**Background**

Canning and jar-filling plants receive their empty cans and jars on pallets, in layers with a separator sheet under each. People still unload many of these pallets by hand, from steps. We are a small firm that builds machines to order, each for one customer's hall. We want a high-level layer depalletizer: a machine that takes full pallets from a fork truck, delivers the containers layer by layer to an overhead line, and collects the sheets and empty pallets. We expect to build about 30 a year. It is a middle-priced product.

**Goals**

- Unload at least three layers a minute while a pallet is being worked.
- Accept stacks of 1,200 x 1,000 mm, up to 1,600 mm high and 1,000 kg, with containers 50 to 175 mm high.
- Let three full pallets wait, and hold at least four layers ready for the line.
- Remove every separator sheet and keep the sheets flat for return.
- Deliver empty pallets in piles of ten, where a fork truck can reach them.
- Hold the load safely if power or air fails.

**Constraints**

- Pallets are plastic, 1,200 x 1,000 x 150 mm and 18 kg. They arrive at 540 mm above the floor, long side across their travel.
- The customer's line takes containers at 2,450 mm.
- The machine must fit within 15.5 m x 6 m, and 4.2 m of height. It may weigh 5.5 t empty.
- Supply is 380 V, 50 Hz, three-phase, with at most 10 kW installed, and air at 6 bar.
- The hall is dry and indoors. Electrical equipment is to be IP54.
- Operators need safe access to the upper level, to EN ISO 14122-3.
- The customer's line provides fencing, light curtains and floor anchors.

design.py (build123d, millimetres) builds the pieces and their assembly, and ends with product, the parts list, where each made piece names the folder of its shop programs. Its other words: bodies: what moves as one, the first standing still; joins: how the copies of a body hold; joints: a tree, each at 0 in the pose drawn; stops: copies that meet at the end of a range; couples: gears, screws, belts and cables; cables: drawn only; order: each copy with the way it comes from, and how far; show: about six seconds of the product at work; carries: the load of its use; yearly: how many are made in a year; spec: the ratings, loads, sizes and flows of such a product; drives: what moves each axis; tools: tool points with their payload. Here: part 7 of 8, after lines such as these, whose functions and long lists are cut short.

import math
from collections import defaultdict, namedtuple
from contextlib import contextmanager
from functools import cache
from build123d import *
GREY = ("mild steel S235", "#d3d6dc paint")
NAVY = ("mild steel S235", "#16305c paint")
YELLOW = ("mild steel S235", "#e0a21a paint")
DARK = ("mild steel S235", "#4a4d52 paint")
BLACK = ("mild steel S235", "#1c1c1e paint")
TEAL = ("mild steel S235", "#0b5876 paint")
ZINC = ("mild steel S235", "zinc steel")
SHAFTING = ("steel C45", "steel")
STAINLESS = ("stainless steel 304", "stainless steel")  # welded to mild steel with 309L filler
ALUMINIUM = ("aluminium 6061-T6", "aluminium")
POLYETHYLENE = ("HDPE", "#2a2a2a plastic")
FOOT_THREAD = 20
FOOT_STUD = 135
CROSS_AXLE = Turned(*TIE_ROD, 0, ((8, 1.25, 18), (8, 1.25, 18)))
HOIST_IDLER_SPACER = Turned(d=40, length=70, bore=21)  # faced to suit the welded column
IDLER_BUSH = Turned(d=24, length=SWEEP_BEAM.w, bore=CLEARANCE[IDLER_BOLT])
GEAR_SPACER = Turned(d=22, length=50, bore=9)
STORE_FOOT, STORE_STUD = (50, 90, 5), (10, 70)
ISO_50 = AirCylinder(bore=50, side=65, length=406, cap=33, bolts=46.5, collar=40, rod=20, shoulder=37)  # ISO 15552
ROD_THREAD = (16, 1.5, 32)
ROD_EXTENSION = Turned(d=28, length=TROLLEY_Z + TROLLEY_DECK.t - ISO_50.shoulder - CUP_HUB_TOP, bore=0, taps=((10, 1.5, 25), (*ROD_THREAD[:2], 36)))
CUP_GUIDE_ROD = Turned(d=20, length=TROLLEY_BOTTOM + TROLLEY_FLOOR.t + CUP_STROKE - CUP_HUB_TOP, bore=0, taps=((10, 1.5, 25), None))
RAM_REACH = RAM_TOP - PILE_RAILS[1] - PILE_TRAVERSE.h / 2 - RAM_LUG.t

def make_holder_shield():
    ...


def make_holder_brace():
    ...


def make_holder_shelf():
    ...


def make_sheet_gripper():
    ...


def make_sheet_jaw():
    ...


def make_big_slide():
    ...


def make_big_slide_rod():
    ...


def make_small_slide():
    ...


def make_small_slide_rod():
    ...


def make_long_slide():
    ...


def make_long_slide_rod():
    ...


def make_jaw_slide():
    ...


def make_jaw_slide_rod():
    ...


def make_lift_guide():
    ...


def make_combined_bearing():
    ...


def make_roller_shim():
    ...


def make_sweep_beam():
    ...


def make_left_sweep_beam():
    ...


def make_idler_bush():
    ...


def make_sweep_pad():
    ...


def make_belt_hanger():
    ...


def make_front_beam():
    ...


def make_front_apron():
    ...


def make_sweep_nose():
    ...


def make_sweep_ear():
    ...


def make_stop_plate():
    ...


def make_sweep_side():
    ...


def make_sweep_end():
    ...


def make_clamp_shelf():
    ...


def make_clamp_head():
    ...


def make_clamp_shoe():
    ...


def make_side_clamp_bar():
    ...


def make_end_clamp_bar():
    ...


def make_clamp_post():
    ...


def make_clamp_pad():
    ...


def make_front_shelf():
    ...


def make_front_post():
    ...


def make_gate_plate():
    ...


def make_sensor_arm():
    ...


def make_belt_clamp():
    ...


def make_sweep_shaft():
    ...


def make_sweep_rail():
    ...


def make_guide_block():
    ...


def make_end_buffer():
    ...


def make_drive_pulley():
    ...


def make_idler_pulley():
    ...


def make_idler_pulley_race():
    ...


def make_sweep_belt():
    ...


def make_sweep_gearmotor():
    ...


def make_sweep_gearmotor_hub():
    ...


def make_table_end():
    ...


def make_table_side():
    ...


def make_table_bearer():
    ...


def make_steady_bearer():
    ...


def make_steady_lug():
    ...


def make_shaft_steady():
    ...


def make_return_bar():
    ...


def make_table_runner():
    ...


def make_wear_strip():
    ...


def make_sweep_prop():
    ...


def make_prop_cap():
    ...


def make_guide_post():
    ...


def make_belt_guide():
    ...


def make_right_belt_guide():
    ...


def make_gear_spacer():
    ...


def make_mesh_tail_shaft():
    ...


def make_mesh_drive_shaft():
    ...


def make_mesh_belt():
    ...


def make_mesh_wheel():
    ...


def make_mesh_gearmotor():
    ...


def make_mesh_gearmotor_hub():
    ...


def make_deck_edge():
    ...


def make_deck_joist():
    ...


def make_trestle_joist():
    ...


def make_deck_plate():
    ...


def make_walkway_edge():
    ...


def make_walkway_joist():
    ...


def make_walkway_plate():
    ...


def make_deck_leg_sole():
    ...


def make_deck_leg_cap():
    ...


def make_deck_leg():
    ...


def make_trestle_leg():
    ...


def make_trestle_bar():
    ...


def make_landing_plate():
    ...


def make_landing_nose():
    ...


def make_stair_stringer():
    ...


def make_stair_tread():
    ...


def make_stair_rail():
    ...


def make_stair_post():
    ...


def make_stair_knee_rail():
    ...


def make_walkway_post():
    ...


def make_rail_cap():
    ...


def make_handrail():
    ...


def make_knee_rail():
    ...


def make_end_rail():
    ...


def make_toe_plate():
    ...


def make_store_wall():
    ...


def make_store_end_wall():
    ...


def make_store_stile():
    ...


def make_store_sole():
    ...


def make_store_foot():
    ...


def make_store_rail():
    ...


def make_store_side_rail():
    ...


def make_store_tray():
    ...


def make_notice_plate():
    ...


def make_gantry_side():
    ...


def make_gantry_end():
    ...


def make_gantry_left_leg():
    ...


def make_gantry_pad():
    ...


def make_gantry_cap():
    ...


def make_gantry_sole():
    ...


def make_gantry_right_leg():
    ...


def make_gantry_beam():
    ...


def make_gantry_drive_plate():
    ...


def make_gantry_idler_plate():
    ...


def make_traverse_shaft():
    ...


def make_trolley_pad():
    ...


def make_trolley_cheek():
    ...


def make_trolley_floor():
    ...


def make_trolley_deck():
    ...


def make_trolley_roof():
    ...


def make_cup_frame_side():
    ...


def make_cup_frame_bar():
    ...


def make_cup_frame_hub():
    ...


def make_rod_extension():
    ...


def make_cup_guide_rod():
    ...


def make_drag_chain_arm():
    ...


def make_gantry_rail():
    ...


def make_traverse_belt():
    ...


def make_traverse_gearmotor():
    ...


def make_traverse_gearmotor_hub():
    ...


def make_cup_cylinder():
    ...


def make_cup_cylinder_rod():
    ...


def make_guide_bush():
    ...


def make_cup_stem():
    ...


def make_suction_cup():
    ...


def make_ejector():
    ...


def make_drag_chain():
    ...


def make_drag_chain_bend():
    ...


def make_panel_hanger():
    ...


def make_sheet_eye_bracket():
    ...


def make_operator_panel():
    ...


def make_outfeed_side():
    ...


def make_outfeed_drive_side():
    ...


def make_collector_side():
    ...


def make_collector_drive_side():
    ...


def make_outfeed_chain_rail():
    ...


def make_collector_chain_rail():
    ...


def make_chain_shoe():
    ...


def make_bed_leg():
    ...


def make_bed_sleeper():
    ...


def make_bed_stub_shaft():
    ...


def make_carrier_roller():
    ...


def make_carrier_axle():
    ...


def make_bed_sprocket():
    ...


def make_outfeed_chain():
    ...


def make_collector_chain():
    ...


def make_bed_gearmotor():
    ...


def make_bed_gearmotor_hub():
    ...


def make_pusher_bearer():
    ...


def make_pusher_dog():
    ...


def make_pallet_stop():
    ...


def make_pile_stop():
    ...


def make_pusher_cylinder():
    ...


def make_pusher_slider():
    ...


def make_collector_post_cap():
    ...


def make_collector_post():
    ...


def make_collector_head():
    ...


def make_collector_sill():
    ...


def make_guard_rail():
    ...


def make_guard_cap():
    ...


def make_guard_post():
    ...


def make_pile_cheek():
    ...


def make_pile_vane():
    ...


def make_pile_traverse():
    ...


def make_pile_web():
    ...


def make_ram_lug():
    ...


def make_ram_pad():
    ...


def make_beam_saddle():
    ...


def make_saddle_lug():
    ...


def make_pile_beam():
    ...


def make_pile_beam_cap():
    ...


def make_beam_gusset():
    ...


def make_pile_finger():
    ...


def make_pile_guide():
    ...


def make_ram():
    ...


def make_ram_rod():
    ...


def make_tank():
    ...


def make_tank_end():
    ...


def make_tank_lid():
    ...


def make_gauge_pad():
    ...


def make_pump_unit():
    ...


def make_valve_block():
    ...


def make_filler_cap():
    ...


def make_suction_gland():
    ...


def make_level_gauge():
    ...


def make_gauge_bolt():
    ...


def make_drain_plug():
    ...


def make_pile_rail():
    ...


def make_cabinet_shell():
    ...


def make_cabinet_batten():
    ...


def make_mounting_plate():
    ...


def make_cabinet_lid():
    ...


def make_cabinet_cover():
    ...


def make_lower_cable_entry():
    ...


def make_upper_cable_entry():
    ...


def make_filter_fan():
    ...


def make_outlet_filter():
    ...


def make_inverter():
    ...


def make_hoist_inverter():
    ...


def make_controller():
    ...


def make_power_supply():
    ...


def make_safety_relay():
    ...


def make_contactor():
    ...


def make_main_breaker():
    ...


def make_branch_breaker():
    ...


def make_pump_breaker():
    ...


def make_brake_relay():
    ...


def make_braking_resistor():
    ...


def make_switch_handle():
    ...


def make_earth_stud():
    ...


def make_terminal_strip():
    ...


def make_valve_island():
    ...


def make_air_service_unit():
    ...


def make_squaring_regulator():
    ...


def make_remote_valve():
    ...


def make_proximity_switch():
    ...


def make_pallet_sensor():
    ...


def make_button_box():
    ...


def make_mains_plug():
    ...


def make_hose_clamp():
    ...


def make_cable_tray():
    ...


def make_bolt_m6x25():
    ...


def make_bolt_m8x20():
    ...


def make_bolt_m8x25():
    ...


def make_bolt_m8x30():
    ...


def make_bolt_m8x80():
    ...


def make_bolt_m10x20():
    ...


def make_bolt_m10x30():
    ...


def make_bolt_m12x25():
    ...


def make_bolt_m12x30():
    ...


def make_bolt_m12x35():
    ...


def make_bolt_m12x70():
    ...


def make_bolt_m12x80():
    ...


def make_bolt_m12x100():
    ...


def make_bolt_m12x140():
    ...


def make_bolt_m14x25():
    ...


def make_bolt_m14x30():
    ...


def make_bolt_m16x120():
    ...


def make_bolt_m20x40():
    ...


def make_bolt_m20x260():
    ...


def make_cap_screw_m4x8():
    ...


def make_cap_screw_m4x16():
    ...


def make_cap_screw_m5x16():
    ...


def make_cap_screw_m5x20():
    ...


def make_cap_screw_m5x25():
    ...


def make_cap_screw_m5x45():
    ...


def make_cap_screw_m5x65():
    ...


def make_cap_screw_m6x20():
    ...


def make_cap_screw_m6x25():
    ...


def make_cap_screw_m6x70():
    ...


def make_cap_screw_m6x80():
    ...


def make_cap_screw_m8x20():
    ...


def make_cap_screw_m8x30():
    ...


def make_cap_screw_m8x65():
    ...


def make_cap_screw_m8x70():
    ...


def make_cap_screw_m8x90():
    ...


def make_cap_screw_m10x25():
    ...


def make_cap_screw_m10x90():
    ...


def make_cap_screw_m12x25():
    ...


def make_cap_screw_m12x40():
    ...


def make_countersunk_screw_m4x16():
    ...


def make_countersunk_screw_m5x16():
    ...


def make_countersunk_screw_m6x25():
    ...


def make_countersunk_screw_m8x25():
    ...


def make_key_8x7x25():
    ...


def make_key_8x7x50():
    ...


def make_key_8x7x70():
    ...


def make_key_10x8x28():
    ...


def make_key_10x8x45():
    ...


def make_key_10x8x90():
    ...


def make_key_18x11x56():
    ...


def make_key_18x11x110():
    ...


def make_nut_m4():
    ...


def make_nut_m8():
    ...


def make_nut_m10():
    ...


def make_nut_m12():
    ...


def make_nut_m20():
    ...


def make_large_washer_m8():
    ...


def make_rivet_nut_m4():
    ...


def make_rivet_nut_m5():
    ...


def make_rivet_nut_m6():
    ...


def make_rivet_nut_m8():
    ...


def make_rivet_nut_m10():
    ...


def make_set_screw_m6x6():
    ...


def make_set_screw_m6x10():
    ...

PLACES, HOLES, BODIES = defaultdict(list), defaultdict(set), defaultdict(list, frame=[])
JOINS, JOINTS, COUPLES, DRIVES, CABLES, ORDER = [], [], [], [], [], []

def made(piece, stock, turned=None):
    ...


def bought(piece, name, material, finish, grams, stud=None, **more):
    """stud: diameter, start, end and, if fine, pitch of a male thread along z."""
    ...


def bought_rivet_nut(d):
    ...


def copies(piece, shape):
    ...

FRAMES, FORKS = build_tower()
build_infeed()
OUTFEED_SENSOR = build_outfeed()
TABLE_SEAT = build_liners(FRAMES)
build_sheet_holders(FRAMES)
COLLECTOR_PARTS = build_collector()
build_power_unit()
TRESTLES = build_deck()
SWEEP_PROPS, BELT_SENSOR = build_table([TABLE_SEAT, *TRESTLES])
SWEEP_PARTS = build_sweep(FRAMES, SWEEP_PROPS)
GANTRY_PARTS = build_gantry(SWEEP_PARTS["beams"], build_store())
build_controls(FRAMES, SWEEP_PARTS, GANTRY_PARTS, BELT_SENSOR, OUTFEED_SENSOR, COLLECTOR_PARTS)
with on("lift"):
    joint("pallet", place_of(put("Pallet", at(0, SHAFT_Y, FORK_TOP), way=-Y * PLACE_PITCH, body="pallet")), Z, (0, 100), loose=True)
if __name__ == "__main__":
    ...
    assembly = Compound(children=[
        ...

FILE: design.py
        *copies("Holder shield", make_holder_shield()),  # Holder shield
        *copies("Holder brace", make_holder_brace()),  # Holder brace
        *copies("Holder shelf", make_holder_shelf()),  # Holder shelf
        *copies("Sheet gripper", make_sheet_gripper()),  # Sheet gripper
        *copies("Sheet jaw", make_sheet_jaw()),  # Sheet jaw
        *copies("Big slide", make_big_slide()),  # Big slide
        *copies("Big slide rod", make_big_slide_rod()),  # Big slide rod
        *copies("Small slide", make_small_slide()),  # Small slide
        *copies("Small slide rod", make_small_slide_rod()),  # Small slide rod
        *copies("Long slide", make_long_slide()),  # Long slide
        *copies("Long slide rod", make_long_slide_rod()),  # Long slide rod
        *copies("Jaw slide", make_jaw_slide()),  # Jaw slide
        *copies("Jaw slide rod", make_jaw_slide_rod()),  # Jaw slide rod
        *copies("Lift guide", make_lift_guide()),  # Lift guide
        *copies("Combined bearing", make_combined_bearing()),  # Combined bearing
        *copies("Roller shim", make_roller_shim()),  # Roller shim
        *copies("Sweep beam", make_sweep_beam()),  # Sweep beam
        *copies("Left sweep beam", make_left_sweep_beam()),  # Left sweep beam
        *copies("Idler bush", make_idler_bush()),  # Idler bush
        *copies("Sweep pad", make_sweep_pad()),  # Sweep pad
        *copies("Belt hanger", make_belt_hanger()),  # Belt hanger
        *copies("Front beam", make_front_beam()),  # Front beam
        *copies("Front apron", make_front_apron()),  # Front apron
        *copies("Sweep nose", make_sweep_nose()),  # Sweep nose
        *copies("Sweep ear", make_sweep_ear()),  # Sweep ear
        *copies("Stop plate", make_stop_plate()),  # Stop plate
        *copies("Sweep side", make_sweep_side()),  # Sweep side
        *copies("Sweep end", make_sweep_end()),  # Sweep end
        *copies("Clamp shelf", make_clamp_shelf()),  # Clamp shelf
        *copies("Clamp head", make_clamp_head()),  # Clamp head
        *copies("Clamp shoe", make_clamp_shoe()),  # Clamp shoe
        *copies("Side clamp bar", make_side_clamp_bar()),  # Side clamp bar
        *copies("End clamp bar", make_end_clamp_bar()),  # End clamp bar
        *copies("Clamp post", make_clamp_post()),  # Clamp post
        *copies("Clamp pad", make_clamp_pad()),  # Clamp pad
        *copies("Front shelf", make_front_shelf()),  # Front shelf
        *copies("Front post", make_front_post()),  # Front post
        *copies("Gate plate", make_gate_plate()),  # Gate plate
        *copies("Sensor arm", make_sensor_arm()),  # Sensor arm
        *copies("Belt clamp", make_belt_clamp()),  # Belt clamp
        *copies("Sweep shaft", make_sweep_shaft()),  # Sweep shaft
        *copies("Sweep rail", make_sweep_rail()),  # Sweep rail
        *copies("Guide block", make_guide_block()),  # Guide block
        *copies("End buffer", make_end_buffer()),  # End buffer
        *copies("Drive pulley", make_drive_pulley()),  # Drive pulley
        *copies("Idler pulley", make_idler_pulley()),  # Idler pulley
        *copies("Idler pulley race", make_idler_pulley_race()),  # Idler pulley race
        *copies("Sweep belt", make_sweep_belt()),  # Sweep belt
        *copies("Sweep gearmotor", make_sweep_gearmotor()),  # Sweep gearmotor
        *copies("Sweep gearmotor hub", make_sweep_gearmotor_hub()),  # Sweep gearmotor hub
        *copies("Table end", make_table_end()),  # Table end
        *copies("Table side", make_table_side()),  # Table side
        *copies("Table bearer", make_table_bearer()),  # Table bearer
        *copies("Steady bearer", make_steady_bearer()),  # Steady bearer
        *copies("Steady lug", make_steady_lug()),  # Steady lug
        *copies("Shaft steady", make_shaft_steady()),  # Shaft steady
        *copies("Return bar", make_return_bar()),  # Return bar
        *copies("Table runner", make_table_runner()),  # Table runner
        *copies("Wear strip", make_wear_strip()),  # Wear strip
        *copies("Sweep prop", make_sweep_prop()),  # Sweep prop
        *copies("Prop cap", make_prop_cap()),  # Prop cap
        *copies("Guide post", make_guide_post()),  # Guide post
        *copies("Belt guide", make_belt_guide()),  # Belt guide
        *copies("Right belt guide", make_right_belt_guide()),  # Right belt guide
        *copies("Gear spacer", make_gear_spacer()),  # Gear spacer
        *copies("Mesh tail shaft", make_mesh_tail_shaft()),  # Mesh tail shaft
        *copies("Mesh drive shaft", make_mesh_drive_shaft()),  # Mesh drive shaft
        *copies("Mesh belt", make_mesh_belt()),  # Mesh belt
        *copies("Mesh wheel", make_mesh_wheel()),  # Mesh wheel
        *copies("Mesh gearmotor", make_mesh_gearmotor()),  # Mesh gearmotor
        *copies("Mesh gearmotor hub", make_mesh_gearmotor_hub()),  # Mesh gearmotor hub
        *copies("Deck edge", make_deck_edge()),  # Deck edge
        *copies("Deck joist", make_deck_joist()),  # Deck joist
        *copies("Trestle joist", make_trestle_joist()),  # Trestle joist
        *copies("Deck plate", make_deck_plate()),  # Deck plate
        *copies("Walkway edge", make_walkway_edge()),  # Walkway edge
        *copies("Walkway joist", make_walkway_joist()),  # Walkway joist
        *copies("Walkway plate", make_walkway_plate()),  # Walkway plate
        *copies("Deck leg sole", make_deck_leg_sole()),  # Deck leg sole
        *copies("Deck leg cap", make_deck_leg_cap()),  # Deck leg cap
        *copies("Deck leg", make_deck_leg()),  # Deck leg
        *copies("Trestle leg", make_trestle_leg()),  # Trestle leg
        *copies("Trestle bar", make_trestle_bar()),  # Trestle bar
        *copies("Landing plate", make_landing_plate()),  # Landing plate
        *copies("Landing nose", make_landing_nose()),  # Landing nose
        *copies("Stair stringer", make_stair_stringer()),  # Stair stringer
        *copies("Stair tread", make_stair_tread()),  # Stair tread
        *copies("Stair rail", make_stair_rail()),  # Stair rail
        *copies("Stair post", make_stair_post()),  # Stair post
        *copies("Stair knee rail", make_stair_knee_rail()),  # Stair knee rail
        *copies("Walkway post", make_walkway_post()),  # Walkway post
        *copies("Rail cap", make_rail_cap()),  # Rail cap
        *copies("Handrail", make_handrail()),  # Handrail
        *copies("Knee rail", make_knee_rail()),  # Knee rail
        *copies("End rail", make_end_rail()),  # End rail
        *copies("Toe plate", make_toe_plate()),  # Toe plate
        *copies("Store wall", make_store_wall()),  # Store wall
        *copies("Store end wall", make_store_end_wall()),  # Store end wall
        *copies("Store stile", make_store_stile()),  # Store stile
        *copies("Store sole", make_store_sole()),  # Store sole
        *copies("Store foot", make_store_foot()),  # Store foot
        *copies("Store rail", make_store_rail()),  # Store rail
        *copies("Store side rail", make_store_side_rail()),  # Store side rail
        *copies("Store tray", make_store_tray()),  # Store tray
        *copies("Notice plate", make_notice_plate()),  # Notice plate
        *copies("Gantry side", make_gantry_side()),  # Gantry side
        *copies("Gantry end", make_gantry_end()),  # Gantry end
        *copies("Gantry left leg", make_gantry_left_leg()),  # Gantry left leg
        *copies("Gantry pad", make_gantry_pad()),  # Gantry pad
        *copies("Gantry cap", make_gantry_cap()),  # Gantry cap
        *copies("Gantry sole", make_gantry_sole()),  # Gantry sole
        *copies("Gantry right leg", make_gantry_right_leg()),  # Gantry right leg
        *copies("Gantry beam", make_gantry_beam()),  # Gantry beam
        *copies("Gantry drive plate", make_gantry_drive_plate()),  # Gantry drive plate
        *copies("Gantry idler plate", make_gantry_idler_plate()),  # Gantry idler plate
        *copies("Traverse shaft", make_traverse_shaft()),  # Traverse shaft
        *copies("Trolley pad", make_trolley_pad()),  # Trolley pad
        *copies("Trolley cheek", make_trolley_cheek()),  # Trolley cheek
        *copies("Trolley floor", make_trolley_floor()),  # Trolley floor
        *copies("Trolley deck", make_trolley_deck()),  # Trolley deck
        *copies("Trolley roof", make_trolley_roof()),  # Trolley roof
        *copies("Cup frame side", make_cup_frame_side()),  # Cup frame side
        *copies("Cup frame bar", make_cup_frame_bar()),  # Cup frame bar
        *copies("Cup frame hub", make_cup_frame_hub()),  # Cup frame hub
        *copies("Rod extension", make_rod_extension()),  # Rod extension
        *copies("Cup guide rod", make_cup_guide_rod()),  # Cup guide rod
        *copies("Drag chain arm", make_drag_chain_arm()),  # Drag chain arm
        *copies("Gantry rail", make_gantry_rail()),  # Gantry rail
        *copies("Traverse belt", make_traverse_belt()),  # Traverse belt
        *copies("Traverse gearmotor", make_traverse_gearmotor()),  # Traverse gearmotor
        *copies("Traverse gearmotor hub", make_traverse_gearmotor_hub()),  # Traverse gearmotor hub
        *copies("Cup cylinder", make_cup_cylinder()),  # Cup cylinder
        *copies("Cup cylinder rod", make_cup_cylinder_rod()),  # Cup cylinder rod
        *copies("Guide bush", make_guide_bush()),  # Guide bush
        *copies("Cup stem", make_cup_stem()),  # Cup stem
        *copies("Suction cup", make_suction_cup()),  # Suction cup
        *copies("Ejector", make_ejector()),  # Ejector
        *copies("Drag chain", make_drag_chain()),  # Drag chain
        *copies("Drag chain bend", make_drag_chain_bend()),  # Drag chain bend
        *copies("Panel hanger", make_panel_hanger()),  # Panel hanger
        *copies("Sheet eye bracket", make_sheet_eye_bracket()),  # Sheet eye bracket
        *copies("Operator panel", make_operator_panel()),  # Operator panel
        *copies("Outfeed side", make_outfeed_side()),  # Outfeed side
        *copies("Outfeed drive side", make_outfeed_drive_side()),  # Outfeed drive side
        *copies("Collector side", make_collector_side()),  # Collector side
        *copies("Collector drive side", make_collector_drive_side()),  # Collector drive side
        *copies("Outfeed chain rail", make_outfeed_chain_rail()),  # Outfeed chain rail
        *copies("Collector chain rail", make_collector_chain_rail()),  # Collector chain rail
        *copies("Chain shoe", make_chain_shoe()),  # Chain shoe
        *copies("Bed leg", make_bed_leg()),  # Bed leg
        *copies("Bed sleeper", make_bed_sleeper()),  # Bed sleeper
        *copies("Bed stub shaft", make_bed_stub_shaft()),  # Bed stub shaft
        *copies("Carrier roller", make_carrier_roller()),  # Carrier roller
        *copies("Carrier axle", make_carrier_axle()),  # Carrier axle
        *copies("Bed sprocket", make_bed_sprocket()),  # Bed sprocket
        *copies("Outfeed chain", make_outfeed_chain()),  # Outfeed chain
        *copies("Collector chain", make_collector_chain()),  # Collector chain
        *copies("Bed gearmotor", make_bed_gearmotor()),  # Bed gearmotor
        *copies("Bed gearmotor hub", make_bed_gearmotor_hub()),  # Bed gearmotor hub
        *copies("Pusher bearer", make_pusher_bearer()),  # Pusher bearer
        *copies("Pusher dog", make_pusher_dog()),  # Pusher dog
        *copies("Pallet stop", make_pallet_stop()),  # Pallet stop
        *copies("Pile stop", make_pile_stop()),  # Pile stop
        *copies("Pusher cylinder", make_pusher_cylinder()),  # Pusher cylinder
        *copies("Pusher slider", make_pusher_slider()),  # Pusher slider
        *copies("Collector post cap", make_collector_post_cap()),  # Collector post cap
        *copies("Collector post", make_collector_post()),  # Collector post
        *copies("Collector head", make_collector_head()),  # Collector head
        *copies("Collector sill", make_collector_sill()),  # Collector sill
        *copies("Guard rail", make_guard_rail()),  # Guard rail
        *copies("Guard cap", make_guard_cap()),  # Guard cap
        *copies("Guard post", make_guard_post()),  # Guard post
        *copies("Pile cheek", make_pile_cheek()),  # Pile cheek
        *copies("Pile vane", make_pile_vane()),  # Pile vane
        *copies("Pile traverse", make_pile_traverse()),  # Pile traverse
        *copies("Pile web", make_pile_web()),  # Pile web
        *copies("Ram lug", make_ram_lug()),  # Ram lug
        *copies("Ram pad", make_ram_pad()),  # Ram pad
        *copies("Beam saddle", make_beam_saddle()),  # Beam saddle
        *copies("Saddle lug", make_saddle_lug()),  # Saddle lug
        *copies("Pile beam", make_pile_beam()),  # Pile beam
        *copies("Pile beam cap", make_pile_beam_cap()),  # Pile beam cap
        *copies("Beam gusset", make_beam_gusset()),  # Beam gusset
        *copies("Pile finger", make_pile_finger()),  # Pile finger
        *copies("Pile guide", make_pile_guide()),  # Pile guide
        *copies("Ram", make_ram()),  # Ram
        *copies("Ram rod", make_ram_rod()),  # Ram rod
        *copies("Tank", make_tank()),  # Tank
        *copies("Tank end", make_tank_end()),  # Tank end
        *copies("Tank lid", make_tank_lid()),  # Tank lid
        *copies("Gauge pad", make_gauge_pad()),  # Gauge pad
        *copies("Pump unit", make_pump_unit()),  # Pump unit
        *copies("Valve block", make_valve_block()),  # Valve block
        *copies("Filler cap", make_filler_cap()),  # Filler cap
        *copies("Suction gland", make_suction_gland()),  # Suction gland
        *copies("Level gauge", make_level_gauge()),  # Level gauge
        *copies("Gauge bolt", make_gauge_bolt()),  # Gauge bolt
        *copies("Drain plug", make_drain_plug()),  # Drain plug
        *copies("Pile rail", make_pile_rail()),  # Pile rail
        *copies("Cabinet shell", make_cabinet_shell()),  # Cabinet shell
        *copies("Cabinet batten", make_cabinet_batten()),  # Cabinet batten
        *copies("Mounting plate", make_mounting_plate()),  # Mounting plate

        *copies("Cabinet lid", make_cabinet_lid()),  # Cabinet lid
        *copies("Cabinet cover", make_cabinet_cover()),  # Cabinet cover
        *copies("Lower cable entry", make_lower_cable_entry()),  # Lower cable entry
        *copies("Upper cable entry", make_upper_cable_entry()),  # Upper cable entry
        *copies("Filter fan", make_filter_fan()),  # Filter fan
        *copies("Outlet filter", make_outlet_filter()),  # Outlet filter
        *copies("Inverter", make_inverter()),  # Inverter
        *copies("Hoist inverter", make_hoist_inverter()),  # Hoist inverter
        *copies("Controller", make_controller()),  # Controller
        *copies("Power supply", make_power_supply()),  # Power supply
        *copies("Safety relay", make_safety_relay()),  # Safety relay
        *copies("Contactor", make_contactor()),  # Contactor
        *copies("Main breaker", make_main_breaker()),  # Main breaker
        *copies("Branch breaker", make_branch_breaker()),  # Branch breaker
        *copies("Pump breaker", make_pump_breaker()),  # Pump breaker
        *copies("Brake relay", make_brake_relay()),  # Brake relay
        *copies("Braking resistor", make_braking_resistor()),  # Braking resistor
        *copies("Switch handle", make_switch_handle()),  # Switch handle
        *copies("Earth stud", make_earth_stud()),  # Earth stud
        *copies("Terminal strip", make_terminal_strip()),  # Terminal strip
        *copies("Valve island", make_valve_island()),  # Valve island
        *copies("Air service unit", make_air_service_unit()),  # Air service unit
        *copies("Squaring regulator", make_squaring_regulator()),  # Squaring regulator
        *copies("Remote valve", make_remote_valve()),  # Remote valve
        *copies("Proximity switch", make_proximity_switch()),  # Proximity switch
        *copies("Pallet sensor", make_pallet_sensor()),  # Pallet sensor
        *copies("Button box", make_button_box()),  # Button box
        *copies("Mains plug", make_mains_plug()),  # Mains plug
        *copies("Hose clamp", make_hose_clamp()),  # Hose clamp
        *copies("Cable tray", make_cable_tray()),  # Cable tray
        *copies("Bolt M6x25", make_bolt_m6x25()),  # Bolt M6x25
        *copies("Bolt M8x20", make_bolt_m8x20()),  # Bolt M8x20
        *copies("Bolt M8x25", make_bolt_m8x25()),  # Bolt M8x25
        *copies("Bolt M8x30", make_bolt_m8x30()),  # Bolt M8x30
        *copies("Bolt M8x80", make_bolt_m8x80()),  # Bolt M8x80
        *copies("Bolt M10x20", make_bolt_m10x20()),  # Bolt M10x20
        *copies("Bolt M10x30", make_bolt_m10x30()),  # Bolt M10x30
        *copies("Bolt M12x25", make_bolt_m12x25()),  # Bolt M12x25
        *copies("Bolt M12x30", make_bolt_m12x30()),  # Bolt M12x30
        *copies("Bolt M12x35", make_bolt_m12x35()),  # Bolt M12x35
        *copies("Bolt M12x70", make_bolt_m12x70()),  # Bolt M12x70
        *copies("Bolt M12x80", make_bolt_m12x80()),  # Bolt M12x80
        *copies("Bolt M12x100", make_bolt_m12x100()),  # Bolt M12x100
        *copies("Bolt M12x140", make_bolt_m12x140()),  # Bolt M12x140
        *copies("Bolt M14x25", make_bolt_m14x25()),  # Bolt M14x25
        *copies("Bolt M14x30", make_bolt_m14x30()),  # Bolt M14x30
        *copies("Bolt M16x120", make_bolt_m16x120()),  # Bolt M16x120
        *copies("Bolt M20x40", make_bolt_m20x40()),  # Bolt M20x40
        *copies("Bolt M20x260", make_bolt_m20x260()),  # Bolt M20x260
        *copies("Cap screw M4x8", make_cap_screw_m4x8()),  # Cap screw M4x8
        *copies("Cap screw M4x16", make_cap_screw_m4x16()),  # Cap screw M4x16
        *copies("Cap screw M5x16", make_cap_screw_m5x16()),  # Cap screw M5x16
        *copies("Cap screw M5x20", make_cap_screw_m5x20()),  # Cap screw M5x20
        *copies("Cap screw M5x25", make_cap_screw_m5x25()),  # Cap screw M5x25
        *copies("Cap screw M5x45", make_cap_screw_m5x45()),  # Cap screw M5x45
        *copies("Cap screw M5x65", make_cap_screw_m5x65()),  # Cap screw M5x65
        *copies("Cap screw M6x20", make_cap_screw_m6x20()),  # Cap screw M6x20
        *copies("Cap screw M6x25", make_cap_screw_m6x25()),  # Cap screw M6x25
        *copies("Cap screw M6x70", make_cap_screw_m6x70()),  # Cap screw M6x70
        *copies("Cap screw M6x80", make_cap_screw_m6x80()),  # Cap screw M6x80
        *copies("Cap screw M8x20", make_cap_screw_m8x20()),  # Cap screw M8x20
        *copies("Cap screw M8x30", make_cap_screw_m8x30()),  # Cap screw M8x30
        *copies("Cap screw M8x65", make_cap_screw_m8x65()),  # Cap screw M8x65
        *copies("Cap screw M8x70", make_cap_screw_m8x70()),  # Cap screw M8x70
        *copies("Cap screw M8x90", make_cap_screw_m8x90()),  # Cap screw M8x90
        *copies("Cap screw M10x25", make_cap_screw_m10x25()),  # Cap screw M10x25
        *copies("Cap screw M10x90", make_cap_screw_m10x90()),  # Cap screw M10x90
        *copies("Cap screw M12x25", make_cap_screw_m12x25()),  # Cap screw M12x25
        *copies("Cap screw M12x40", make_cap_screw_m12x40()),  # Cap screw M12x40
        *copies("Countersunk screw M4x16", make_countersunk_screw_m4x16()),  # Countersunk screw M4x16
        *copies("Countersunk screw M5x16", make_countersunk_screw_m5x16()),  # Countersunk screw M5x16
        *copies("Countersunk screw M6x25", make_countersunk_screw_m6x25()),  # Countersunk screw M6x25
        *copies("Countersunk screw M8x25", make_countersunk_screw_m8x25()),  # Countersunk screw M8x25
        *copies("Key 8x7x25", make_key_8x7x25()),  # Key 8x7x25
        *copies("Key 8x7x50", make_key_8x7x50()),  # Key 8x7x50
        *copies("Key 8x7x70", make_key_8x7x70()),  # Key 8x7x70
        *copies("Key 10x8x28", make_key_10x8x28()),  # Key 10x8x28
        *copies("Key 10x8x45", make_key_10x8x45()),  # Key 10x8x45
        *copies("Key 10x8x90", make_key_10x8x90()),  # Key 10x8x90
        *copies("Key 18x11x56", make_key_18x11x56()),  # Key 18x11x56
        *copies("Key 18x11x110", make_key_18x11x110()),  # Key 18x11x110
        *copies("Nut M4", make_nut_m4()),  # Nut M4
        *copies("Nut M8", make_nut_m8()),  # Nut M8
        *copies("Nut M10", make_nut_m10()),  # Nut M10
        *copies("Nut M12", make_nut_m12()),  # Nut M12
        *copies("Nut M20", make_nut_m20()),  # Nut M20
        *copies("Large washer M8", make_large_washer_m8()),  # Large washer M8
        *copies("Rivet nut M4", make_rivet_nut_m4()),  # Rivet nut M4
        *copies("Rivet nut M5", make_rivet_nut_m5()),  # Rivet nut M5
        *copies("Rivet nut M6", make_rivet_nut_m6()),  # Rivet nut M6
        *copies("Rivet nut M8", make_rivet_nut_m8()),  # Rivet nut M8
        *copies("Rivet nut M10", make_rivet_nut_m10()),  # Rivet nut M10
        *copies("Set screw M6x6", make_set_screw_m6x6()),  # Set screw M6x6
        *copies("Set screw M6x10", make_set_screw_m6x10()),  # Set screw M6x10
    ])


product = {
    "name": "High-level layer depalletizer for empty cans and jars",
    "yearly": 30,
    "pieces": {
        "Bearing 25 housing": bought("Bearing 25 housing", "two-bolt flange bearing, series FL205, sealed, bore 25", "cast iron", "#3c4640 paint", 520),
        "Bearing 25 ring": bought("Bearing 25 ring", "two-bolt flange bearing, series FL205, sealed, bore 25", "bearing steel 100Cr6", "bright steel", 100),
        "Bearing 35 housing": bought("Bearing 35 housing", "two-bolt flange bearing, series FL207, sealed, bore 35", "cast iron", "#3c4640 paint", 1000),
        "Bearing 35 ring": bought("Bearing 35 ring", "two-bolt flange bearing, series FL207, sealed, bore 35", "bearing steel 100Cr6", "bright steel", 220),
        "Bearing 60 housing": bought("Bearing 60 housing", "two-bolt flange bearing, series FL212, sealed, bore 60", "cast iron", "#3c4640 paint", 3300),
        "Bearing 60 ring": bought("Bearing 60 ring", "two-bolt flange bearing, series FL212, sealed, bore 60", "bearing steel 100Cr6", "bright steel", 800),
        "Strand side": made("Strand side", GREY),
        "Long strand side": made("Long strand side", GREY),
        "Strand cap": made("Strand cap", GREY),
        "Chain track": made("Chain track", GREY),
        "Long chain track": made("Long chain track", GREY),
        "Chain guide": made("Chain guide", POLYETHYLENE),
        "Long chain guide": made("Long chain guide", POLYETHYLENE),
        "Infeed cross tube": made("Infeed cross tube", GREY),
        "Leg sole": made("Leg sole", GREY),
        "Infeed leg": made("Infeed leg", GREY),
        "Tie rod": made("Tie rod", DARK),
        "Cross axle": made("Cross axle", BLACK, CROSS_AXLE),
        "Motor plate": made("Motor plate", GREY),
        "Bearing pad": made("Bearing pad", GREY),
        "Side rail": made("Side rail", NAVY),
        "Long side rail": made("Long side rail", NAVY),
        "Rail bracket": made("Rail bracket", GREY),
        "Sensor stalk": made("Sensor stalk", ("structural steel S355", GREY[1])),
        "Splice plate": made("Splice plate", ZINC),
        "Infeed shaft": made("Infeed shaft", SHAFTING),
        "Levelling foot": bought("Levelling foot", "machine foot M20 x 110, base 120, 2000 kg", "steel", "black paint", 900, stud=(FOOT_THREAD, 28, FOOT_STUD)),
        "Infeed chain": bought("Infeed chain", "roller chain 12B-2, duplex, 166 pitches", "steel", "blackened steel", 7400),
        "Long infeed chain": bought("Long infeed chain", "roller chain 12B-2, duplex, 208 pitches", "steel", "blackened steel", 9200),
        "Infeed sprocket": bought("Infeed sprocket", "sprocket 12B-2, 17 teeth, bore 35, keyway 10", "steel C45", "blackened steel", 1700),
        "Idler sprocket": bought("Idler sprocket", "idler sprocket 12B-2, 17 teeth, on sealed ball bearings, bore 12", "steel C45", "blackened steel", 1500),
        "Idler race": bought("Idler race", "idler sprocket 12B-2, 17 teeth, on sealed ball bearings, bore 12", "bearing steel 100Cr6", "bright steel", 190),
        "Side chain": bought("Side chain", "roller chain 08B-1, 206 pitches", "steel", "blackened steel", 1840),
        "Side sprocket": bought("Side sprocket", "sprocket 08B-1, 26 teeth, bore 35, keyway 10", "steel C45", "blackened steel", 1300),
        "Side idler": bought("Side idler", "idler sprocket 08B-1, 14 teeth, on a sealed ball bearing with locking collar, bore 16", "steel C45",
                "blackened steel", 180),
        "Side idler race": bought("Side idler race", "idler sprocket 08B-1, 14 teeth, on a sealed ball bearing with locking collar, bore 16",
                "bearing steel 100Cr6", "bright steel", 140),
        "Snub roller": bought("Snub roller", "chain tension roller 60 x 46, on sealed ball bearings, bore 12", "PA6", "black plastic", 160),
        "Snub race": bought("Snub race", "chain tension roller 60 x 46, on sealed ball bearings, bore 12", "bearing steel 100Cr6", "bright steel", 190),
        "Snub spacer": made("Snub spacer", ZINC),
        "Infeed gearmotor": bought("Infeed gearmotor", "parallel-shaft gear motor 0.55 kW 380 V, 50:1, 28 rpm, 175 N m, hollow shaft 35, IP55", "cast iron",
                "black paint", 24000),
        "Infeed gearmotor hub": bought("Infeed gearmotor hub", "parallel-shaft gear motor 0.55 kW 380 V, 50:1, 28 rpm, 175 N m, hollow shaft 35, IP55",
                "steel", "steel", 2000),
        "Photocell": bought("Photocell", "diffuse photoelectric sensor 24 V PNP, with spring clip for a 12 mm rod", "ABS", "black plastic", 60),
        "Wire tray": bought("Wire tray", "wire mesh cable tray 100 x 50, 1480 long, with two fixing plates", "steel", "zinc steel", 1100),
        "Base beam": made("Base beam", GREY),
        "Base cap": made("Base cap", GREY),
        "Base tie": made("Base tie", GREY),
        "Base sole": made("Base sole", GREY),
        "Post pad": made("Post pad", GREY),
        "Post sole": made("Post sole", NAVY),
        "Column pad": made("Column pad", GREY),
        "Column sole": made("Column sole", NAVY),
        "Ear pad": made("Ear pad", NAVY),
        "Post cap": made("Post cap", NAVY),
        "Post": made("Post", NAVY),
        "Side tie": made("Side tie", NAVY),
        "Column face": made("Column face", NAVY),
        "Left column": made("Left column", NAVY),
        "Right column": made("Right column", NAVY),
        "Hoist bearing pad": made("Hoist bearing pad", NAVY),
        "Hoist gear pad": made("Hoist gear pad", NAVY),
        "Sweep seat": made("Sweep seat", NAVY),
        "Head flange": made("Head flange", NAVY),
        "Head beam": made("Head beam", NAVY),
        "Hoist shaft": made("Hoist shaft", SHAFTING),
        "Hoist idler spacer": made("Hoist idler spacer", ZINC, HOIST_IDLER_SPACER),
        "Jack lug": made("Jack lug", NAVY),
        "Hatch cover": made("Hatch cover", NAVY),
        "Plate foot": bought("Plate foot", "levelling screw M20 on a floor plate 200 x 120 with holes for anchors M16, 3000 kg", "steel", "black paint", 2500,
                stud=(FOOT_THREAD, 28, FOOT_STUD)),
        "Hoist gearmotor": bought("Hoist gearmotor", "helical-worm gear motor 3 kW 380 V with 40 N m spring brake, 82:1, 17.5 rpm, 1200 N m, hollow shaft 60, IP55", "cast iron", "#33465e paint", 76000),
        "Hoist gearmotor hub": bought("Hoist gearmotor hub",
                "helical-worm gear motor 3 kW 380 V with 40 N m spring brake, 82:1, 17.5 rpm, 1200 N m, hollow shaft 60, IP55", "steel", "steel", 9000),
        "Hoist sprocket": bought("Hoist sprocket", "sprocket 16B-2, 17 teeth, bore 60, keyway 18", "steel C45", "blackened steel", 4000),
        "Hoist idler": bought("Hoist idler", "idler sprocket 16B-2, 17 teeth, on sealed ball bearings, bore 20", "steel C45", "blackened steel", 4200),
        "Hoist idler race": bought("Hoist idler race", "idler sprocket 16B-2, 17 teeth, on sealed ball bearings, bore 20", "bearing steel 100Cr6",
                "bright steel", 800),
        "Hoist chain": bought("Hoist chain", "roller chain 16B-2, duplex, 256 pitches, two links with attachments, 106 kN", "steel", "blackened steel", 34000),
        "Lift cheek": made("Lift cheek", NAVY),
        "Cheek box": made("Cheek box", NAVY),
        "Cheek rib": made("Cheek rib", NAVY),
        "Lift beam": made("Lift beam", NAVY),
        "Fork": made("Fork", ("mild steel S235", "#27508c paint")),
        "Fork heel": made("Fork heel", NAVY),
        "Pallet catch": made("Pallet catch", NAVY),
        "Chain anchor": made("Chain anchor", NAVY),
        "Anchor block": made("Anchor block", NAVY),
        "Chain lug": bought("Chain lug", "outer plate with straight attachment M2, for roller chain 16B", "steel", "blackened steel", 50),
        "Lift stop": made("Lift stop", NAVY),
        "Buffer arm": made("Buffer arm", GREY),
        "Buffer gusset": made("Buffer gusset", GREY),
        "Lift buffer": bought("Lift buffer", "rubber stop 70 x 100 with stud M12 x 20", "rubber NR", "black rubber", 450, stud=(12, 0, -20)),
        "Pallet": bought("Pallet", "plastic pallet 1200 x 1000 x 150", "HDPE", "#23241f plastic", 18000, prop=True),
        "Cylinder shelf": made("Cylinder shelf", NAVY),
        "Side liner": made("Side liner", STAINLESS),
        "Liner stile": made("Liner stile", GREY),
        "Liner rail": made("Liner rail", GREY),
        "Liner pad": made("Liner pad", GREY),
        "Transfer plate": made("Transfer plate", ("HDPE", "#b9b6ae plastic")),
        "Back liner": made("Back liner", STAINLESS),
        "Back top rail": made("Back top rail", GREY),
        "Back stile": made("Back stile", GREY),
        "Cross flange": made("Cross flange", GREY),
        "Cross tie": made("Cross tie", GREY),
        "Back strut": made("Back strut", GREY),
        "Holder sole": made("Holder sole", GREY),
        "Holder post": made("Holder post", GREY),
        "Holder bar": made("Holder bar", GREY),
        "Holder shield": made("Holder shield", GREY),
        "Holder brace": made("Holder brace", GREY),
        "Holder shelf": made("Holder shelf", GREY),
        "Sheet gripper": made("Sheet gripper", GREY),
        "Sheet jaw": made("Sheet jaw", STAINLESS),
        "Big slide": bought("Big slide", "guided air cylinder 63 x 75, cushioned, with reed switches, 1870 N at 6 bar", "aluminium", "anodised aluminium",
                3900),
        "Big slide rod": bought("Big slide rod", "guided air cylinder 63 x 75, cushioned, with reed switches, 1870 N at 6 bar", "steel C45", "chrome", 2600),
        "Small slide": bought("Small slide", "guided air cylinder 40 x 75, cushioned, with reed switches, 754 N at 6 bar", "aluminium", "anodised aluminium",
                1700),
        "Small slide rod": bought("Small slide rod", "guided air cylinder 40 x 75, cushioned, with reed switches, 754 N at 6 bar", "steel C45", "chrome", 1200),
        "Long slide": bought("Long slide", "guided air cylinder 40 x 200, cushioned, with reed switches, 754 N at 6 bar", "aluminium", "anodised aluminium",
                3100),
        "Long slide rod": bought("Long slide rod", "guided air cylinder 40 x 200, cushioned, with reed switches, 754 N at 6 bar", "steel C45", "chrome", 1800),
        "Jaw slide": bought("Jaw slide", "guided air cylinder 20 x 15, with reed switches, pulls 141 N at 6 bar", "aluminium", "anodised aluminium", 330),
        "Jaw slide rod": bought("Jaw slide rod", "guided air cylinder 20 x 15, with reed switches, pulls 141 N at 6 bar", "steel C45", "chrome", 300),
        "Lift guide": bought("Lift guide", "hot-rolled mast channel 103 x 40, track 70.5, 2385 long", "structural steel S355", "grey steel", 34500),
        "Combined bearing": bought("Combined bearing", "combined bearing 70.1, main and side roller, sealed, on a flange plate 120 x 80",
                "bearing steel 100Cr6", "steel", 1900),
        "Roller shim": made("Roller shim", ZINC),
        "Sweep beam": made("Sweep beam", GREY),
        "Left sweep beam": made("Left sweep beam", GREY),
        "Idler bush": made("Idler bush", GREY, IDLER_BUSH),
        "Sweep pad": made("Sweep pad", GREY),
        "Belt hanger": made("Belt hanger", GREY),
        "Front beam": made("Front beam", GREY),
        "Front apron": made("Front apron", GREY),
        "Sweep nose": made("Sweep nose", GREY),
        "Sweep ear": made("Sweep ear", GREY),
        "Stop plate": made("Stop plate", GREY),
        "Sweep side": made("Sweep side", GREY),
        "Sweep end": made("Sweep end", GREY),
        "Clamp shelf": made("Clamp shelf", YELLOW),
        "Clamp head": made("Clamp head", YELLOW),
        "Clamp shoe": made("Clamp shoe", YELLOW),
        "Side clamp bar": made("Side clamp bar", YELLOW),
        "End clamp bar": made("End clamp bar", YELLOW),
        "Clamp post": made("Clamp post", YELLOW),
        "Clamp pad": made("Clamp pad", YELLOW),
        "Front shelf": made("Front shelf", YELLOW),
        "Front post": made("Front post", YELLOW),
        "Gate plate": made("Gate plate", YELLOW),
        "Sensor arm": made("Sensor arm", GREY),
        "Belt clamp": bought("Belt clamp", "toothed clamp plate for belt HTD 8M, 30 wide, eight grooves", "aluminium", "aluminium", 100),
        "Sweep shaft": made("Sweep shaft", SHAFTING),
        "Sweep rail": bought("Sweep rail", "size 20 profile rail with sealed ball carriages, cut to length", "bearing steel", "ground steel", 6400),
        "Guide block": bought("Guide block", "size 20 profile rail with sealed ball carriages, cut to length", "bearing steel", "ground steel", 300),
        "End buffer": bought("End buffer", "rubber stop 25 x 20 with stud M6 x 10", "rubber NR", "black rubber", 20, stud=(6, 0, -10)),
        "Drive pulley": bought("Drive pulley", "toothed pulley HTD 8M, 40 teeth, for 30 wide, flanged, bore 25, keyway 8", "aluminium", "aluminium", 850),
        "Idler pulley": bought("Idler pulley", "eccentric tension idler HTD 8M, 40 teeth, on sealed ball bearings, bore 12", "aluminium", "aluminium", 800),
        "Idler pulley race": bought("Idler pulley race", "eccentric tension idler HTD 8M, 40 teeth, on sealed ball bearings, bore 12", "bearing steel 100Cr6",
                "bright steel", 350),
        "Sweep belt": bought("Sweep belt", "toothed belt HTD 8M, 30 wide, steel cords, 7220 long", "TPU", "#e6e6e2 plastic", 1400),
        "Sweep gearmotor": bought("Sweep gearmotor", "worm gear motor size 63, 0.75 kW 380 V with brake, 15:1, 93 rpm, 63 N m, hollow shaft 25, IP55",
                "aluminium", "#9a9ca0 paint", 18000),
        "Sweep gearmotor hub": bought("Sweep gearmotor hub", "worm gear motor size 63, 0.75 kW 380 V with brake, 15:1, 93 rpm, 63 N m, hollow shaft 25, IP55",
                "steel", "steel", 1200),
        "Table end": made("Table end", STAINLESS),
        "Table side": made("Table side", STAINLESS),
        "Table bearer": made("Table bearer", STAINLESS),
        "Steady bearer": made("Steady bearer", STAINLESS),
        "Steady lug": made("Steady lug", STAINLESS),
        "Shaft steady": made("Shaft steady", ("acetal (POM)", "white plastic")),
        "Return bar": made("Return bar", STAINLESS),
        "Table runner": made("Table runner", STAINLESS),
        "Wear strip": made("Wear strip", POLYETHYLENE),
        "Sweep prop": made("Sweep prop", STAINLESS),
        "Prop cap": made("Prop cap", STAINLESS),
        "Guide post": made("Guide post", STAINLESS),
        "Belt guide": made("Belt guide", ("mild steel S235", "#17945a paint")),
        "Right belt guide": made("Right belt guide", ("mild steel S235", "#8f9492 paint")),
        "Gear spacer": made("Gear spacer", ZINC, GEAR_SPACER),
        "Mesh tail shaft": made("Mesh tail shaft", SHAFTING),
        "Mesh drive shaft": made("Mesh drive shaft", SHAFTING),
        "Mesh belt": bought("Mesh belt", "mat-top chain of pinned acetal mesh modules, 1230 wide, 516 pitches of 25.4", "acetal (POM)", "#6fbf8e plastic",
                105000),
        "Mesh wheel": bought("Mesh wheel", "sprocket for modular belt, 14 teeth, bore 35, keyway 10", "PA6", "white plastic", 330),
        "Mesh gearmotor": bought("Mesh gearmotor", "worm gear motor size 75, 0.75 kW 380 V, 60:1, 23 rpm, 200 N m, hollow shaft 35, IP55", "aluminium",
                "#7d8084 paint", 17500),
        "Mesh gearmotor hub": bought("Mesh gearmotor hub", "worm gear motor size 75, 0.75 kW 380 V, 60:1, 23 rpm, 200 N m, hollow shaft 35, IP55", "steel",
                "steel", 2000),
        "Deck edge": made("Deck edge", GREY),
        "Deck joist": made("Deck joist", GREY),
        "Trestle joist": made("Trestle joist", GREY),
        "Deck plate": made("Deck plate", GREY),
        "Walkway edge": made("Walkway edge", GREY),
        "Walkway joist": made("Walkway joist", GREY),
        "Walkway plate": made("Walkway plate", GREY),
        "Deck leg sole": made("Deck leg sole", NAVY),
        "Deck leg cap": made("Deck leg cap", NAVY),
        "Deck leg": made("Deck leg", NAVY),
        "Trestle leg": made("Trestle leg", GREY),
        "Trestle bar": made("Trestle bar", GREY),
        "Landing plate": made("Landing plate", GREY),
        "Landing nose": made("Landing nose", GREY),
        "Stair stringer": made("Stair stringer", GREY),
        "Stair tread": made("Stair tread", GREY),
        "Stair rail": made("Stair rail", YELLOW),
        "Stair post": made("Stair post", YELLOW),
        "Stair knee rail": made("Stair knee rail", YELLOW),
        "Walkway post": made("Walkway post", YELLOW),
        "Rail cap": made("Rail cap", YELLOW),
        "Handrail": made("Handrail", YELLOW),
        "Knee rail": made("Knee rail", YELLOW),
        "End rail": made("End rail", YELLOW),
        "Toe plate": made("Toe plate", GREY),
        "Store wall": made("Store wall", GREY),
        "Store end wall": made("Store end wall", GREY),
        "Store stile": made("Store stile", GREY),
        "Store sole": made("Store sole", GREY),
        "Store foot": bought("Store foot", "levelling screw M10 on a floor plate 90 x 50 with a hole for an anchor M10, 500 kg", "steel", "zinc steel", 220,
                stud=(STORE_STUD[0], STORE_FOOT[2], STORE_STUD[1])),
        "Store rail": made("Store rail", GREY),
        "Store side rail": made("Store side rail", GREY),
        "Store tray": made("Store tray", DARK),
        "Notice plate": made("Notice plate", ("mild steel S235", "#eceef4 paint")),
        "Gantry side": made("Gantry side", GREY),
        "Gantry end": made("Gantry end", GREY),
        "Gantry left leg": made("Gantry left leg", GREY),
        "Gantry pad": made("Gantry pad", GREY),
        "Gantry cap": made("Gantry cap", GREY),
        "Gantry sole": made("Gantry sole", GREY),
        "Gantry right leg": made("Gantry right leg", GREY),
        "Gantry beam": made("Gantry beam", GREY),
        "Gantry drive plate": made("Gantry drive plate", GREY),
        "Gantry idler plate": made("Gantry idler plate", GREY),
        "Traverse shaft": made("Traverse shaft", SHAFTING),
        "Trolley pad": made("Trolley pad", ALUMINIUM),
        "Trolley cheek": made("Trolley cheek", ALUMINIUM),
        "Trolley floor": made("Trolley floor", ALUMINIUM),
        "Trolley deck": made("Trolley deck", ALUMINIUM),
        "Trolley roof": made("Trolley roof", ALUMINIUM),
        "Cup frame side": made("Cup frame side", ALUMINIUM),
        "Cup frame bar": made("Cup frame bar", ALUMINIUM),
        "Cup frame hub": made("Cup frame hub", ALUMINIUM),
        "Rod extension": made("Rod extension", SHAFTING, ROD_EXTENSION),
        "Cup guide rod": made("Cup guide rod", ("hardened shaft steel", "steel"), CUP_GUIDE_ROD),
        "Drag chain arm": made("Drag chain arm", YELLOW),
        "Gantry rail": bought("Gantry rail", "size 20 profile rail with sealed ball carriages, cut to length", "bearing steel", "ground steel", 5000),
        "Traverse belt": bought("Traverse belt", "toothed belt HTD 8M, 30 wide, steel cords, 6600 long", "TPU", "#e6e6e2 plastic", 1300),
        "Traverse gearmotor": bought("Traverse gearmotor", "worm gear motor size 50, 0.37 kW 380 V, 15:1, 93 rpm, 31 N m, hollow shaft 25, IP55", "aluminium",
                "#a9abae paint", 9000),
        "Traverse gearmotor hub": bought("Traverse gearmotor hub", "worm gear motor size 50, 0.37 kW 380 V, 15:1, 93 rpm, 31 N m, hollow shaft 25, IP55",
                "steel", "steel", 900),
        "Cup cylinder": bought("Cup cylinder", "profile air cylinder, bore 50, stroke 300, with reed switches, pulls 990 N at 6 bar", "aluminium",
                "anodised aluminium", 1735),
        "Cup cylinder rod": bought("Cup cylinder rod", "profile air cylinder, bore 50, stroke 300, with reed switches, pulls 990 N at 6 bar", "steel C45",
                "chrome", 1115, stud=(ROD_THREAD[0], ISO_50.shoulder, ISO_50.shoulder + ROD_THREAD[2], ROD_THREAD[1])),
        "Guide bush": bought("Guide bush", "long flanged linear ball bearing, bore 20, sealed", "bearing steel 100Cr6", "bright steel", 260),
        "Cup stem": bought("Cup stem", "sprung suction cup stem M10, 115 long, 25 of travel at 10 N, with hose nipple", "brass", "nickel", 90, stud=(10, 0, 45)),
        "Suction cup": bought("Suction cup", "bellows suction cup 40 with stud M8, NBR, 42 N at -60 kPa", "rubber NBR", "black rubber", 25, stud=(8, 0, 8)),
        "Ejector": bought("Ejector", "vacuum ejector with solenoid valve 24 V and vacuum switch, -60 kPa", "aluminium", "#33363b paint", 450),
        "Drag chain": bought("Drag chain", "drag chain 38 x 50, pitch 42, bend radius 75", "PA6", "black plastic", 1800),
        "Drag chain bend": bought("Drag chain bend", "links and moving end bracket of the drag chain 38 x 50", "PA6", "black plastic", 250),
        "Panel hanger": made("Panel hanger", GREY),
        "Sheet eye bracket": made("Sheet eye bracket", GREY),
        "Operator panel": bought("Operator panel", "operator panel: 7 inch touch screen 24 V in a steel case, with start, reset and emergency stop", "steel",
                "#737b68 paint", 5200),
        "Outfeed side": made("Outfeed side", GREY),
        "Outfeed drive side": made("Outfeed drive side", GREY),
        "Collector side": made("Collector side", GREY),
        "Collector drive side": made("Collector drive side", GREY),
        "Outfeed chain rail": made("Outfeed chain rail", POLYETHYLENE),
        "Collector chain rail": made("Collector chain rail", POLYETHYLENE),
        "Chain shoe": made("Chain shoe", POLYETHYLENE),
        "Bed leg": made("Bed leg", GREY),
        "Bed sleeper": made("Bed sleeper", GREY),
        "Bed stub shaft": made("Bed stub shaft", SHAFTING),
        "Carrier roller": bought("Carrier roller", "conveyor roller 60 x 1300, zinc plated, with ball bearings and sprocket 08B-1, 14 teeth", "steel",
                "zinc steel", 4100),
        "Carrier axle": bought("Carrier axle", "conveyor roller 60 x 1300, zinc plated, with ball bearings and sprocket 08B-1, 14 teeth", "steel",
                "zinc steel", 1900),
        "Bed sprocket": bought("Bed sprocket", "sprocket 08B-1, 14 teeth, bore 25, keyway 8", "steel C45", "blackened steel", 280),
        "Outfeed chain": bought("Outfeed chain", "roller chain 08B-1, 410 pitches", "steel", "blackened steel", 3600),
        "Collector chain": bought("Collector chain", "roller chain 08B-1, 350 pitches", "steel", "blackened steel", 3100),
        "Bed gearmotor": bought("Bed gearmotor", "worm gear motor size 50, 0.37 kW 380 V, 20:1, 70 rpm, 39 N m, hollow shaft 25, IP55", "aluminium",
                "#a9abae paint", 9000),
        "Bed gearmotor hub": bought("Bed gearmotor hub", "worm gear motor size 50, 0.37 kW 380 V, 20:1, 70 rpm, 39 N m, hollow shaft 25, IP55", "steel",
                "steel", 900),
        "Pusher bearer": made("Pusher bearer", GREY),
        "Pusher dog": made("Pusher dog", YELLOW),
        "Pallet stop": made("Pallet stop", YELLOW),
        "Pile stop": made("Pile stop", GREY),
        "Pusher cylinder": bought("Pusher cylinder", "rodless air cylinder 40 x 1100, guided, with reed switches, 754 N at 6 bar", "aluminium",
                "anodised aluminium", 7200),
        "Pusher slider": bought("Pusher slider", "rodless air cylinder 40 x 1100, guided, with reed switches, 754 N at 6 bar", "aluminium",
                "anodised aluminium", 1100),
        "Collector post cap": made("Collector post cap", GREY),
        "Collector post": made("Collector post", GREY),
        "Collector head": made("Collector head", GREY),
        "Collector sill": made("Collector sill", GREY),
        "Guard rail": made("Guard rail", GREY),
        "Guard cap": made("Guard cap", GREY),
        "Guard post": made("Guard post", GREY),
        "Pile cheek": made("Pile cheek", GREY),
        "Pile vane": made("Pile vane", GREY),
        "Pile traverse": made("Pile traverse", GREY),
        "Pile web": made("Pile web", GREY),
        "Ram lug": made("Ram lug", GREY),
        "Ram pad": made("Ram pad", GREY),
        "Beam saddle": made("Beam saddle", YELLOW),
        "Saddle lug": made("Saddle lug", YELLOW),
        "Pile beam": made("Pile beam", YELLOW),
        "Pile beam cap": made("Pile beam cap", YELLOW),
        "Beam gusset": made("Beam gusset", YELLOW),
        "Pile finger": made("Pile finger", YELLOW),
        "Pile guide": bought("Pile guide", "hot-rolled mast channel 103 x 40, track 70.5, 720 long", "structural steel S355", "grey steel", 10400),
        "Ram": bought("Ram", "flanged hydraulic cylinder 50/28 x 260 with load-holding valve, pulls 8 kN at 60 bar", "steel", "black paint", 6500),
        "Ram rod": bought("Ram rod", "flanged hydraulic cylinder 50/28 x 260 with load-holding valve, pulls 8 kN at 60 bar", "steel C45", "chrome", 3100,
                stud=(20, RAM_REACH, RAM_REACH + 45)),
        "Tank": made("Tank", TEAL),
        "Tank end": made("Tank end", TEAL),
        "Tank lid": made("Tank lid", TEAL),
        "Gauge pad": made("Gauge pad", TEAL),
        "Pump unit": bought("Pump unit", "hydraulic gear pump 4 cm3 on a foot motor 1.1 kW 380 V, IP55", "aluminium", "#1f5560 paint", 19000),
        "Valve block": bought("Valve block", "hydraulic manifold with 4/3 solenoid valve 24 V, relief valve 70 bar and gauge", "steel", "grey steel", 8000),
        "Filler cap": bought("Filler cap", "filler breather with strainer, flanged", "steel", "black paint", 200),
        "Suction gland": bought("Suction gland", "bulkhead gland M20 for a hose of 14", "brass", "nickel", 60, stud=(20, 0, -10)),
        "Level gauge": bought("Level gauge", "oil level gauge with thermometer", "aluminium", "#3a3420 paint", 150),
        "Gauge bolt": bought("Gauge bolt", "hollow bolt M10 x 28 of an oil level gauge, with bonded seals", "steel", "zinc steel", 22, stud=(10, 0, -28)),
        "Drain plug": bought("Drain plug", "drain plug M12 x 14 with bonded seal", "steel", "zinc steel", 28, stud=(12, 0, -14)),
        "Pile rail": bought("Pile rail", "size 20 profile rail with sealed ball carriages, cut to length", "bearing steel", "ground steel", 620),
        "Cabinet shell": made("Cabinet shell", GREY),
        "Cabinet batten": made("Cabinet batten", GREY),
        "Mounting plate": made("Mounting plate", ZINC),
        "Cabinet lid": made("Cabinet lid", GREY),
        "Cabinet cover": made("Cabinet cover", GREY),
        "Lower cable entry": bought("Lower cable entry", "membrane grommet plate with strain relief, IP54, for the cabinet's floor", "PA6", "grey plastic",
                700),
        "Upper cable entry": bought("Upper cable entry", "membrane grommet plate with strain relief, IP54, for the cabinet's roof", "PA6", "grey plastic", 700),
        "Filter fan": bought("Filter fan", "cabinet filter fan 24 V 20 W, 230 m3/h, IP54", "ABS", "grey plastic", 1500),
        "Outlet filter": bought("Outlet filter", "cabinet outlet filter, IP54", "ABS", "grey plastic", 450),
        "Inverter": bought("Inverter", "frequency inverter 0.75 kW 380 V 2.5 A, with safe torque off and brake output", "ABS", "#2e3136 plastic", 1100),
        "Hoist inverter": bought("Hoist inverter", "frequency inverter 4 kW 380 V 9.5 A, with safe torque off, brake output and brake chopper", "ABS",
                "#2e3136 plastic", 2600),
        "Controller": bought("Controller", "compact PLC 24 V, 48 inputs, 32 outputs, with fieldbus", "ABS", "#2e3136 plastic", 1200),
        "Power supply": bought("Power supply", "switched power supply 380 V to 24 V DC 10 A, fused", "aluminium", "aluminium", 1000),
        "Safety relay": bought("Safety relay", "two-channel safety relay 24 V with reset", "ABS", "yellow plastic", 200),
        "Contactor": bought("Contactor", "contactor 3-pole 380 V 25 A, coil 24 V", "ABS", "grey plastic", 400),
        "Main breaker": bought("Main breaker", "main switch and circuit breaker 3-pole 380 V 25 A, with earth terminal and shaft for a door handle", "ABS",
                "grey plastic", 900),
        "Branch breaker": bought("Branch breaker", "motor-protective circuit breaker 3-pole 380 V, 7 to 10 A", "ABS", "grey plastic", 330),
        "Pump breaker": bought("Pump breaker", "motor-protective circuit breaker 3-pole 380 V, 2.2 to 3.2 A, trips on phase loss", "ABS", "grey plastic", 330),
        "Brake relay": bought("Brake relay", "brake contactor 380 V 9 A with rectifier, coil 24 V", "ABS", "grey plastic", 250),
        "Braking resistor": bought("Braking resistor", "braking resistor 100 ohm, 1 kW for 15 s in 2 min, caged, with thermal switch, IP54", "aluminium",
                "aluminium", 1400),
        "Switch handle": bought("Switch handle", "door-coupling handle for a main switch, padlockable", "ABS", "red plastic", 90),
        "Earth stud": bought("Earth stud", "earthing weld stud M6 x 16, with ring lug and nut", "steel", "bright steel", 10),
        "Terminal strip": bought("Terminal strip", "terminal strip, 110 ways, with earth and fuse terminals", "PA6", "grey plastic", 1300),
        "Valve island": bought("Valve island", "valve island, 8 solenoid valves 5/2 24 V in two pressure zones, with throttles and inputs, fieldbus", "aluminium",
                "anodised aluminium", 2400),
        "Air service unit": bought("Air service unit", "air filter, regulator and 24 V dump valve G1/2, with pressure switch", "aluminium",
                "anodised aluminium", 1800),
        "Squaring regulator": bought("Squaring regulator", "air pressure regulator G1/4 with gauge, 0.5 to 7 bar", "aluminium", "anodised aluminium", 300),
        "Remote valve": bought("Remote valve", "solenoid valve block 5/2 24 V with regulator, throttles and pilot check valves, fieldbus", "aluminium",
                "#d98a1c paint", 450),
        "Proximity switch": bought("Proximity switch", "inductive proximity switch 24 V PNP, 40 x 40, range 30 on all metals, with M12 plug", "PBT-GF30",
                "#3a3d42 plastic", 130),
        "Pallet sensor": bought("Pallet sensor", "side-looking photoelectric sensor 24 V PNP with background suppression, with M12 plug", "ABS",
                "black plastic", 90),
        "Button box": bought("Button box", "button box 24 V with emergency stop, raise and lower buttons, IP65", "steel", "#8b918c paint", 1600),
        "Mains plug": bought("Mains plug", "industrial plug IEC 60309, 380 V 32 A, 5-pole", "PA6", "black plastic", 300),
        "Hose clamp": bought("Hose clamp", "two-piece hose clamp DIN 3015 for 24", "PP", "black plastic", 60),
        "Cable tray": made("Cable tray", GREY),
        "Bolt M6x25": {"bought": "ISO4017 M6x25"},
        "Bolt M8x20": {"bought": "ISO4017 M8x20"},
        "Bolt M8x25": {"bought": "ISO4017 M8x25"},
        "Bolt M8x30": {"bought": "ISO4017 M8x30"},
        "Bolt M8x80": {"bought": "ISO4017 M8x80"},
        "Bolt M10x20": {"bought": "ISO4017 M10x20"},
        "Bolt M10x30": {"bought": "ISO4017 M10x30"},
        "Bolt M12x25": {"bought": "ISO4017 M12x25"},
        "Bolt M12x30": {"bought": "ISO4017 M12x30"},
        "Bolt M12x35": {"bought": "ISO4017 M12x35"},
        "Bolt M12x70": {"bought": "ISO4017 M12x70"},
        "Bolt M12x80": {"bought": "ISO4017 M12x80"},
        "Bolt M12x100": {"bought": "ISO4017 M12x100"},
        "Bolt M12x140": {"bought": "ISO4017 M12x140"},
        "Bolt M14x25": {"bought": "ISO4017 M14x25"},
        "Bolt M14x30": {"bought": "ISO4017 M14x30"},
        "Bolt M16x120": {"bought": "ISO4017 M16x120"},
        "Bolt M20x40": {"bought": "ISO4017 M20x40"},
        "Bolt M20x260": {"bought": "ISO4017 M20x260"},
        "Cap screw M4x8": {"bought": "ISO4762 M4x8"},
        "Cap screw M4x16": {"bought": "ISO4762 M4x16"},
        "Cap screw M5x16": {"bought": "ISO4762 M5x16"},
        "Cap screw M5x20": {"bought": "ISO4762 M5x20"},
        "Cap screw M5x25": {"bought": "ISO4762 M5x25"},
        "Cap screw M5x45": {"bought": "ISO4762 M5x45"},
        "Cap screw M5x65": {"bought": "ISO4762 M5x65"},
        "Cap screw M6x20": {"bought": "ISO4762 M6x20"},
        "Cap screw M6x25": {"bought": "ISO4762 M6x25"},
        "Cap screw M6x70": {"bought": "ISO4762 M6x70"},
        "Cap screw M6x80": {"bought": "ISO4762 M6x80"},
        "Cap screw M8x20": {"bought": "ISO4762 M8x20"},
        "Cap screw M8x30": {"bought": "ISO4762 M8x30"},
        "Cap screw M8x65": {"bought": "ISO4762 M8x65"},
        "Cap screw M8x70": {"bought": "ISO4762 M8x70"},
        "Cap screw M8x90": {"bought": "ISO4762 M8x90"},
        "Cap screw M10x25": {"bought": "ISO4762 M10x25"},
        "Cap screw M10x90": {"bought": "ISO4762 M10x90"},
        "Cap screw M12x25": {"bought": "ISO4762 M12x25"},
        "Cap screw M12x40": {"bought": "ISO4762 M12x40"},
        "Countersunk screw M4x16": {"bought": "ISO10642 M4x16"},
        "Countersunk screw M5x16": {"bought": "ISO10642 M5x16"},
        "Countersunk screw M6x25": {"bought": "ISO10642 M6x25"},
        "Countersunk screw M8x25": {"bought": "ISO10642 M8x25"},
        "Key 8x7x25": bought("Key 8x7x25", "parallel key DIN 6885 A 8 x 7 x 25", "steel C45", "steel", 10),
        "Key 8x7x50": bought("Key 8x7x50", "parallel key DIN 6885 A 8 x 7 x 50", "steel C45", "steel", 21),
        "Key 8x7x70": bought("Key 8x7x70", "parallel key DIN 6885 A 8 x 7 x 70", "steel C45", "steel", 29),
        "Key 10x8x28": bought("Key 10x8x28", "parallel key DIN 6885 A 10 x 8 x 28", "steel C45", "steel", 17),
        "Key 10x8x45": bought("Key 10x8x45", "parallel key DIN 6885 A 10 x 8 x 45", "steel C45", "steel", 27),
        "Key 10x8x90": bought("Key 10x8x90", "parallel key DIN 6885 A 10 x 8 x 90", "steel C45", "steel", 54),
        "Key 18x11x56": bought("Key 18x11x56", "parallel key DIN 6885 A 18 x 11 x 56", "steel C45", "steel", 83),
        "Key 18x11x110": bought("Key 18x11x110", "parallel key DIN 6885 A 18 x 11 x 110", "steel C45", "steel", 163),
        "Nut M4": {"bought": "ISO4032 M4"},
        "Nut M8": {"bought": "ISO4032 M8"},
        "Nut M10": {"bought": "ISO4032 M10"},
        "Nut M12": {"bought": "ISO4032 M12"},
        "Nut M20": {"bought": "ISO4032 M20"},
        "Large washer M8": bought("Large washer M8", "large plain washer 8.4 x 24 x 2, ISO 7093", "steel", "zinc steel", 6),
        "Rivet nut M4": bought_rivet_nut(4),
        "Rivet nut M5": bought_rivet_nut(5),
        "Rivet nut M6": bought_rivet_nut(6),
        "Rivet nut M8": bought_rivet_nut(8),
        "Rivet nut M10": bought_rivet_nut(10),
        "Set screw M6x6": {"bought": "ISO4026 M6x6"},
        "Set screw M6x10": {"bought": "ISO4026 M6x10"},
    },
    "bodies": dict(BODIES),
    "joins": JOINS,
    "joints": JOINTS,
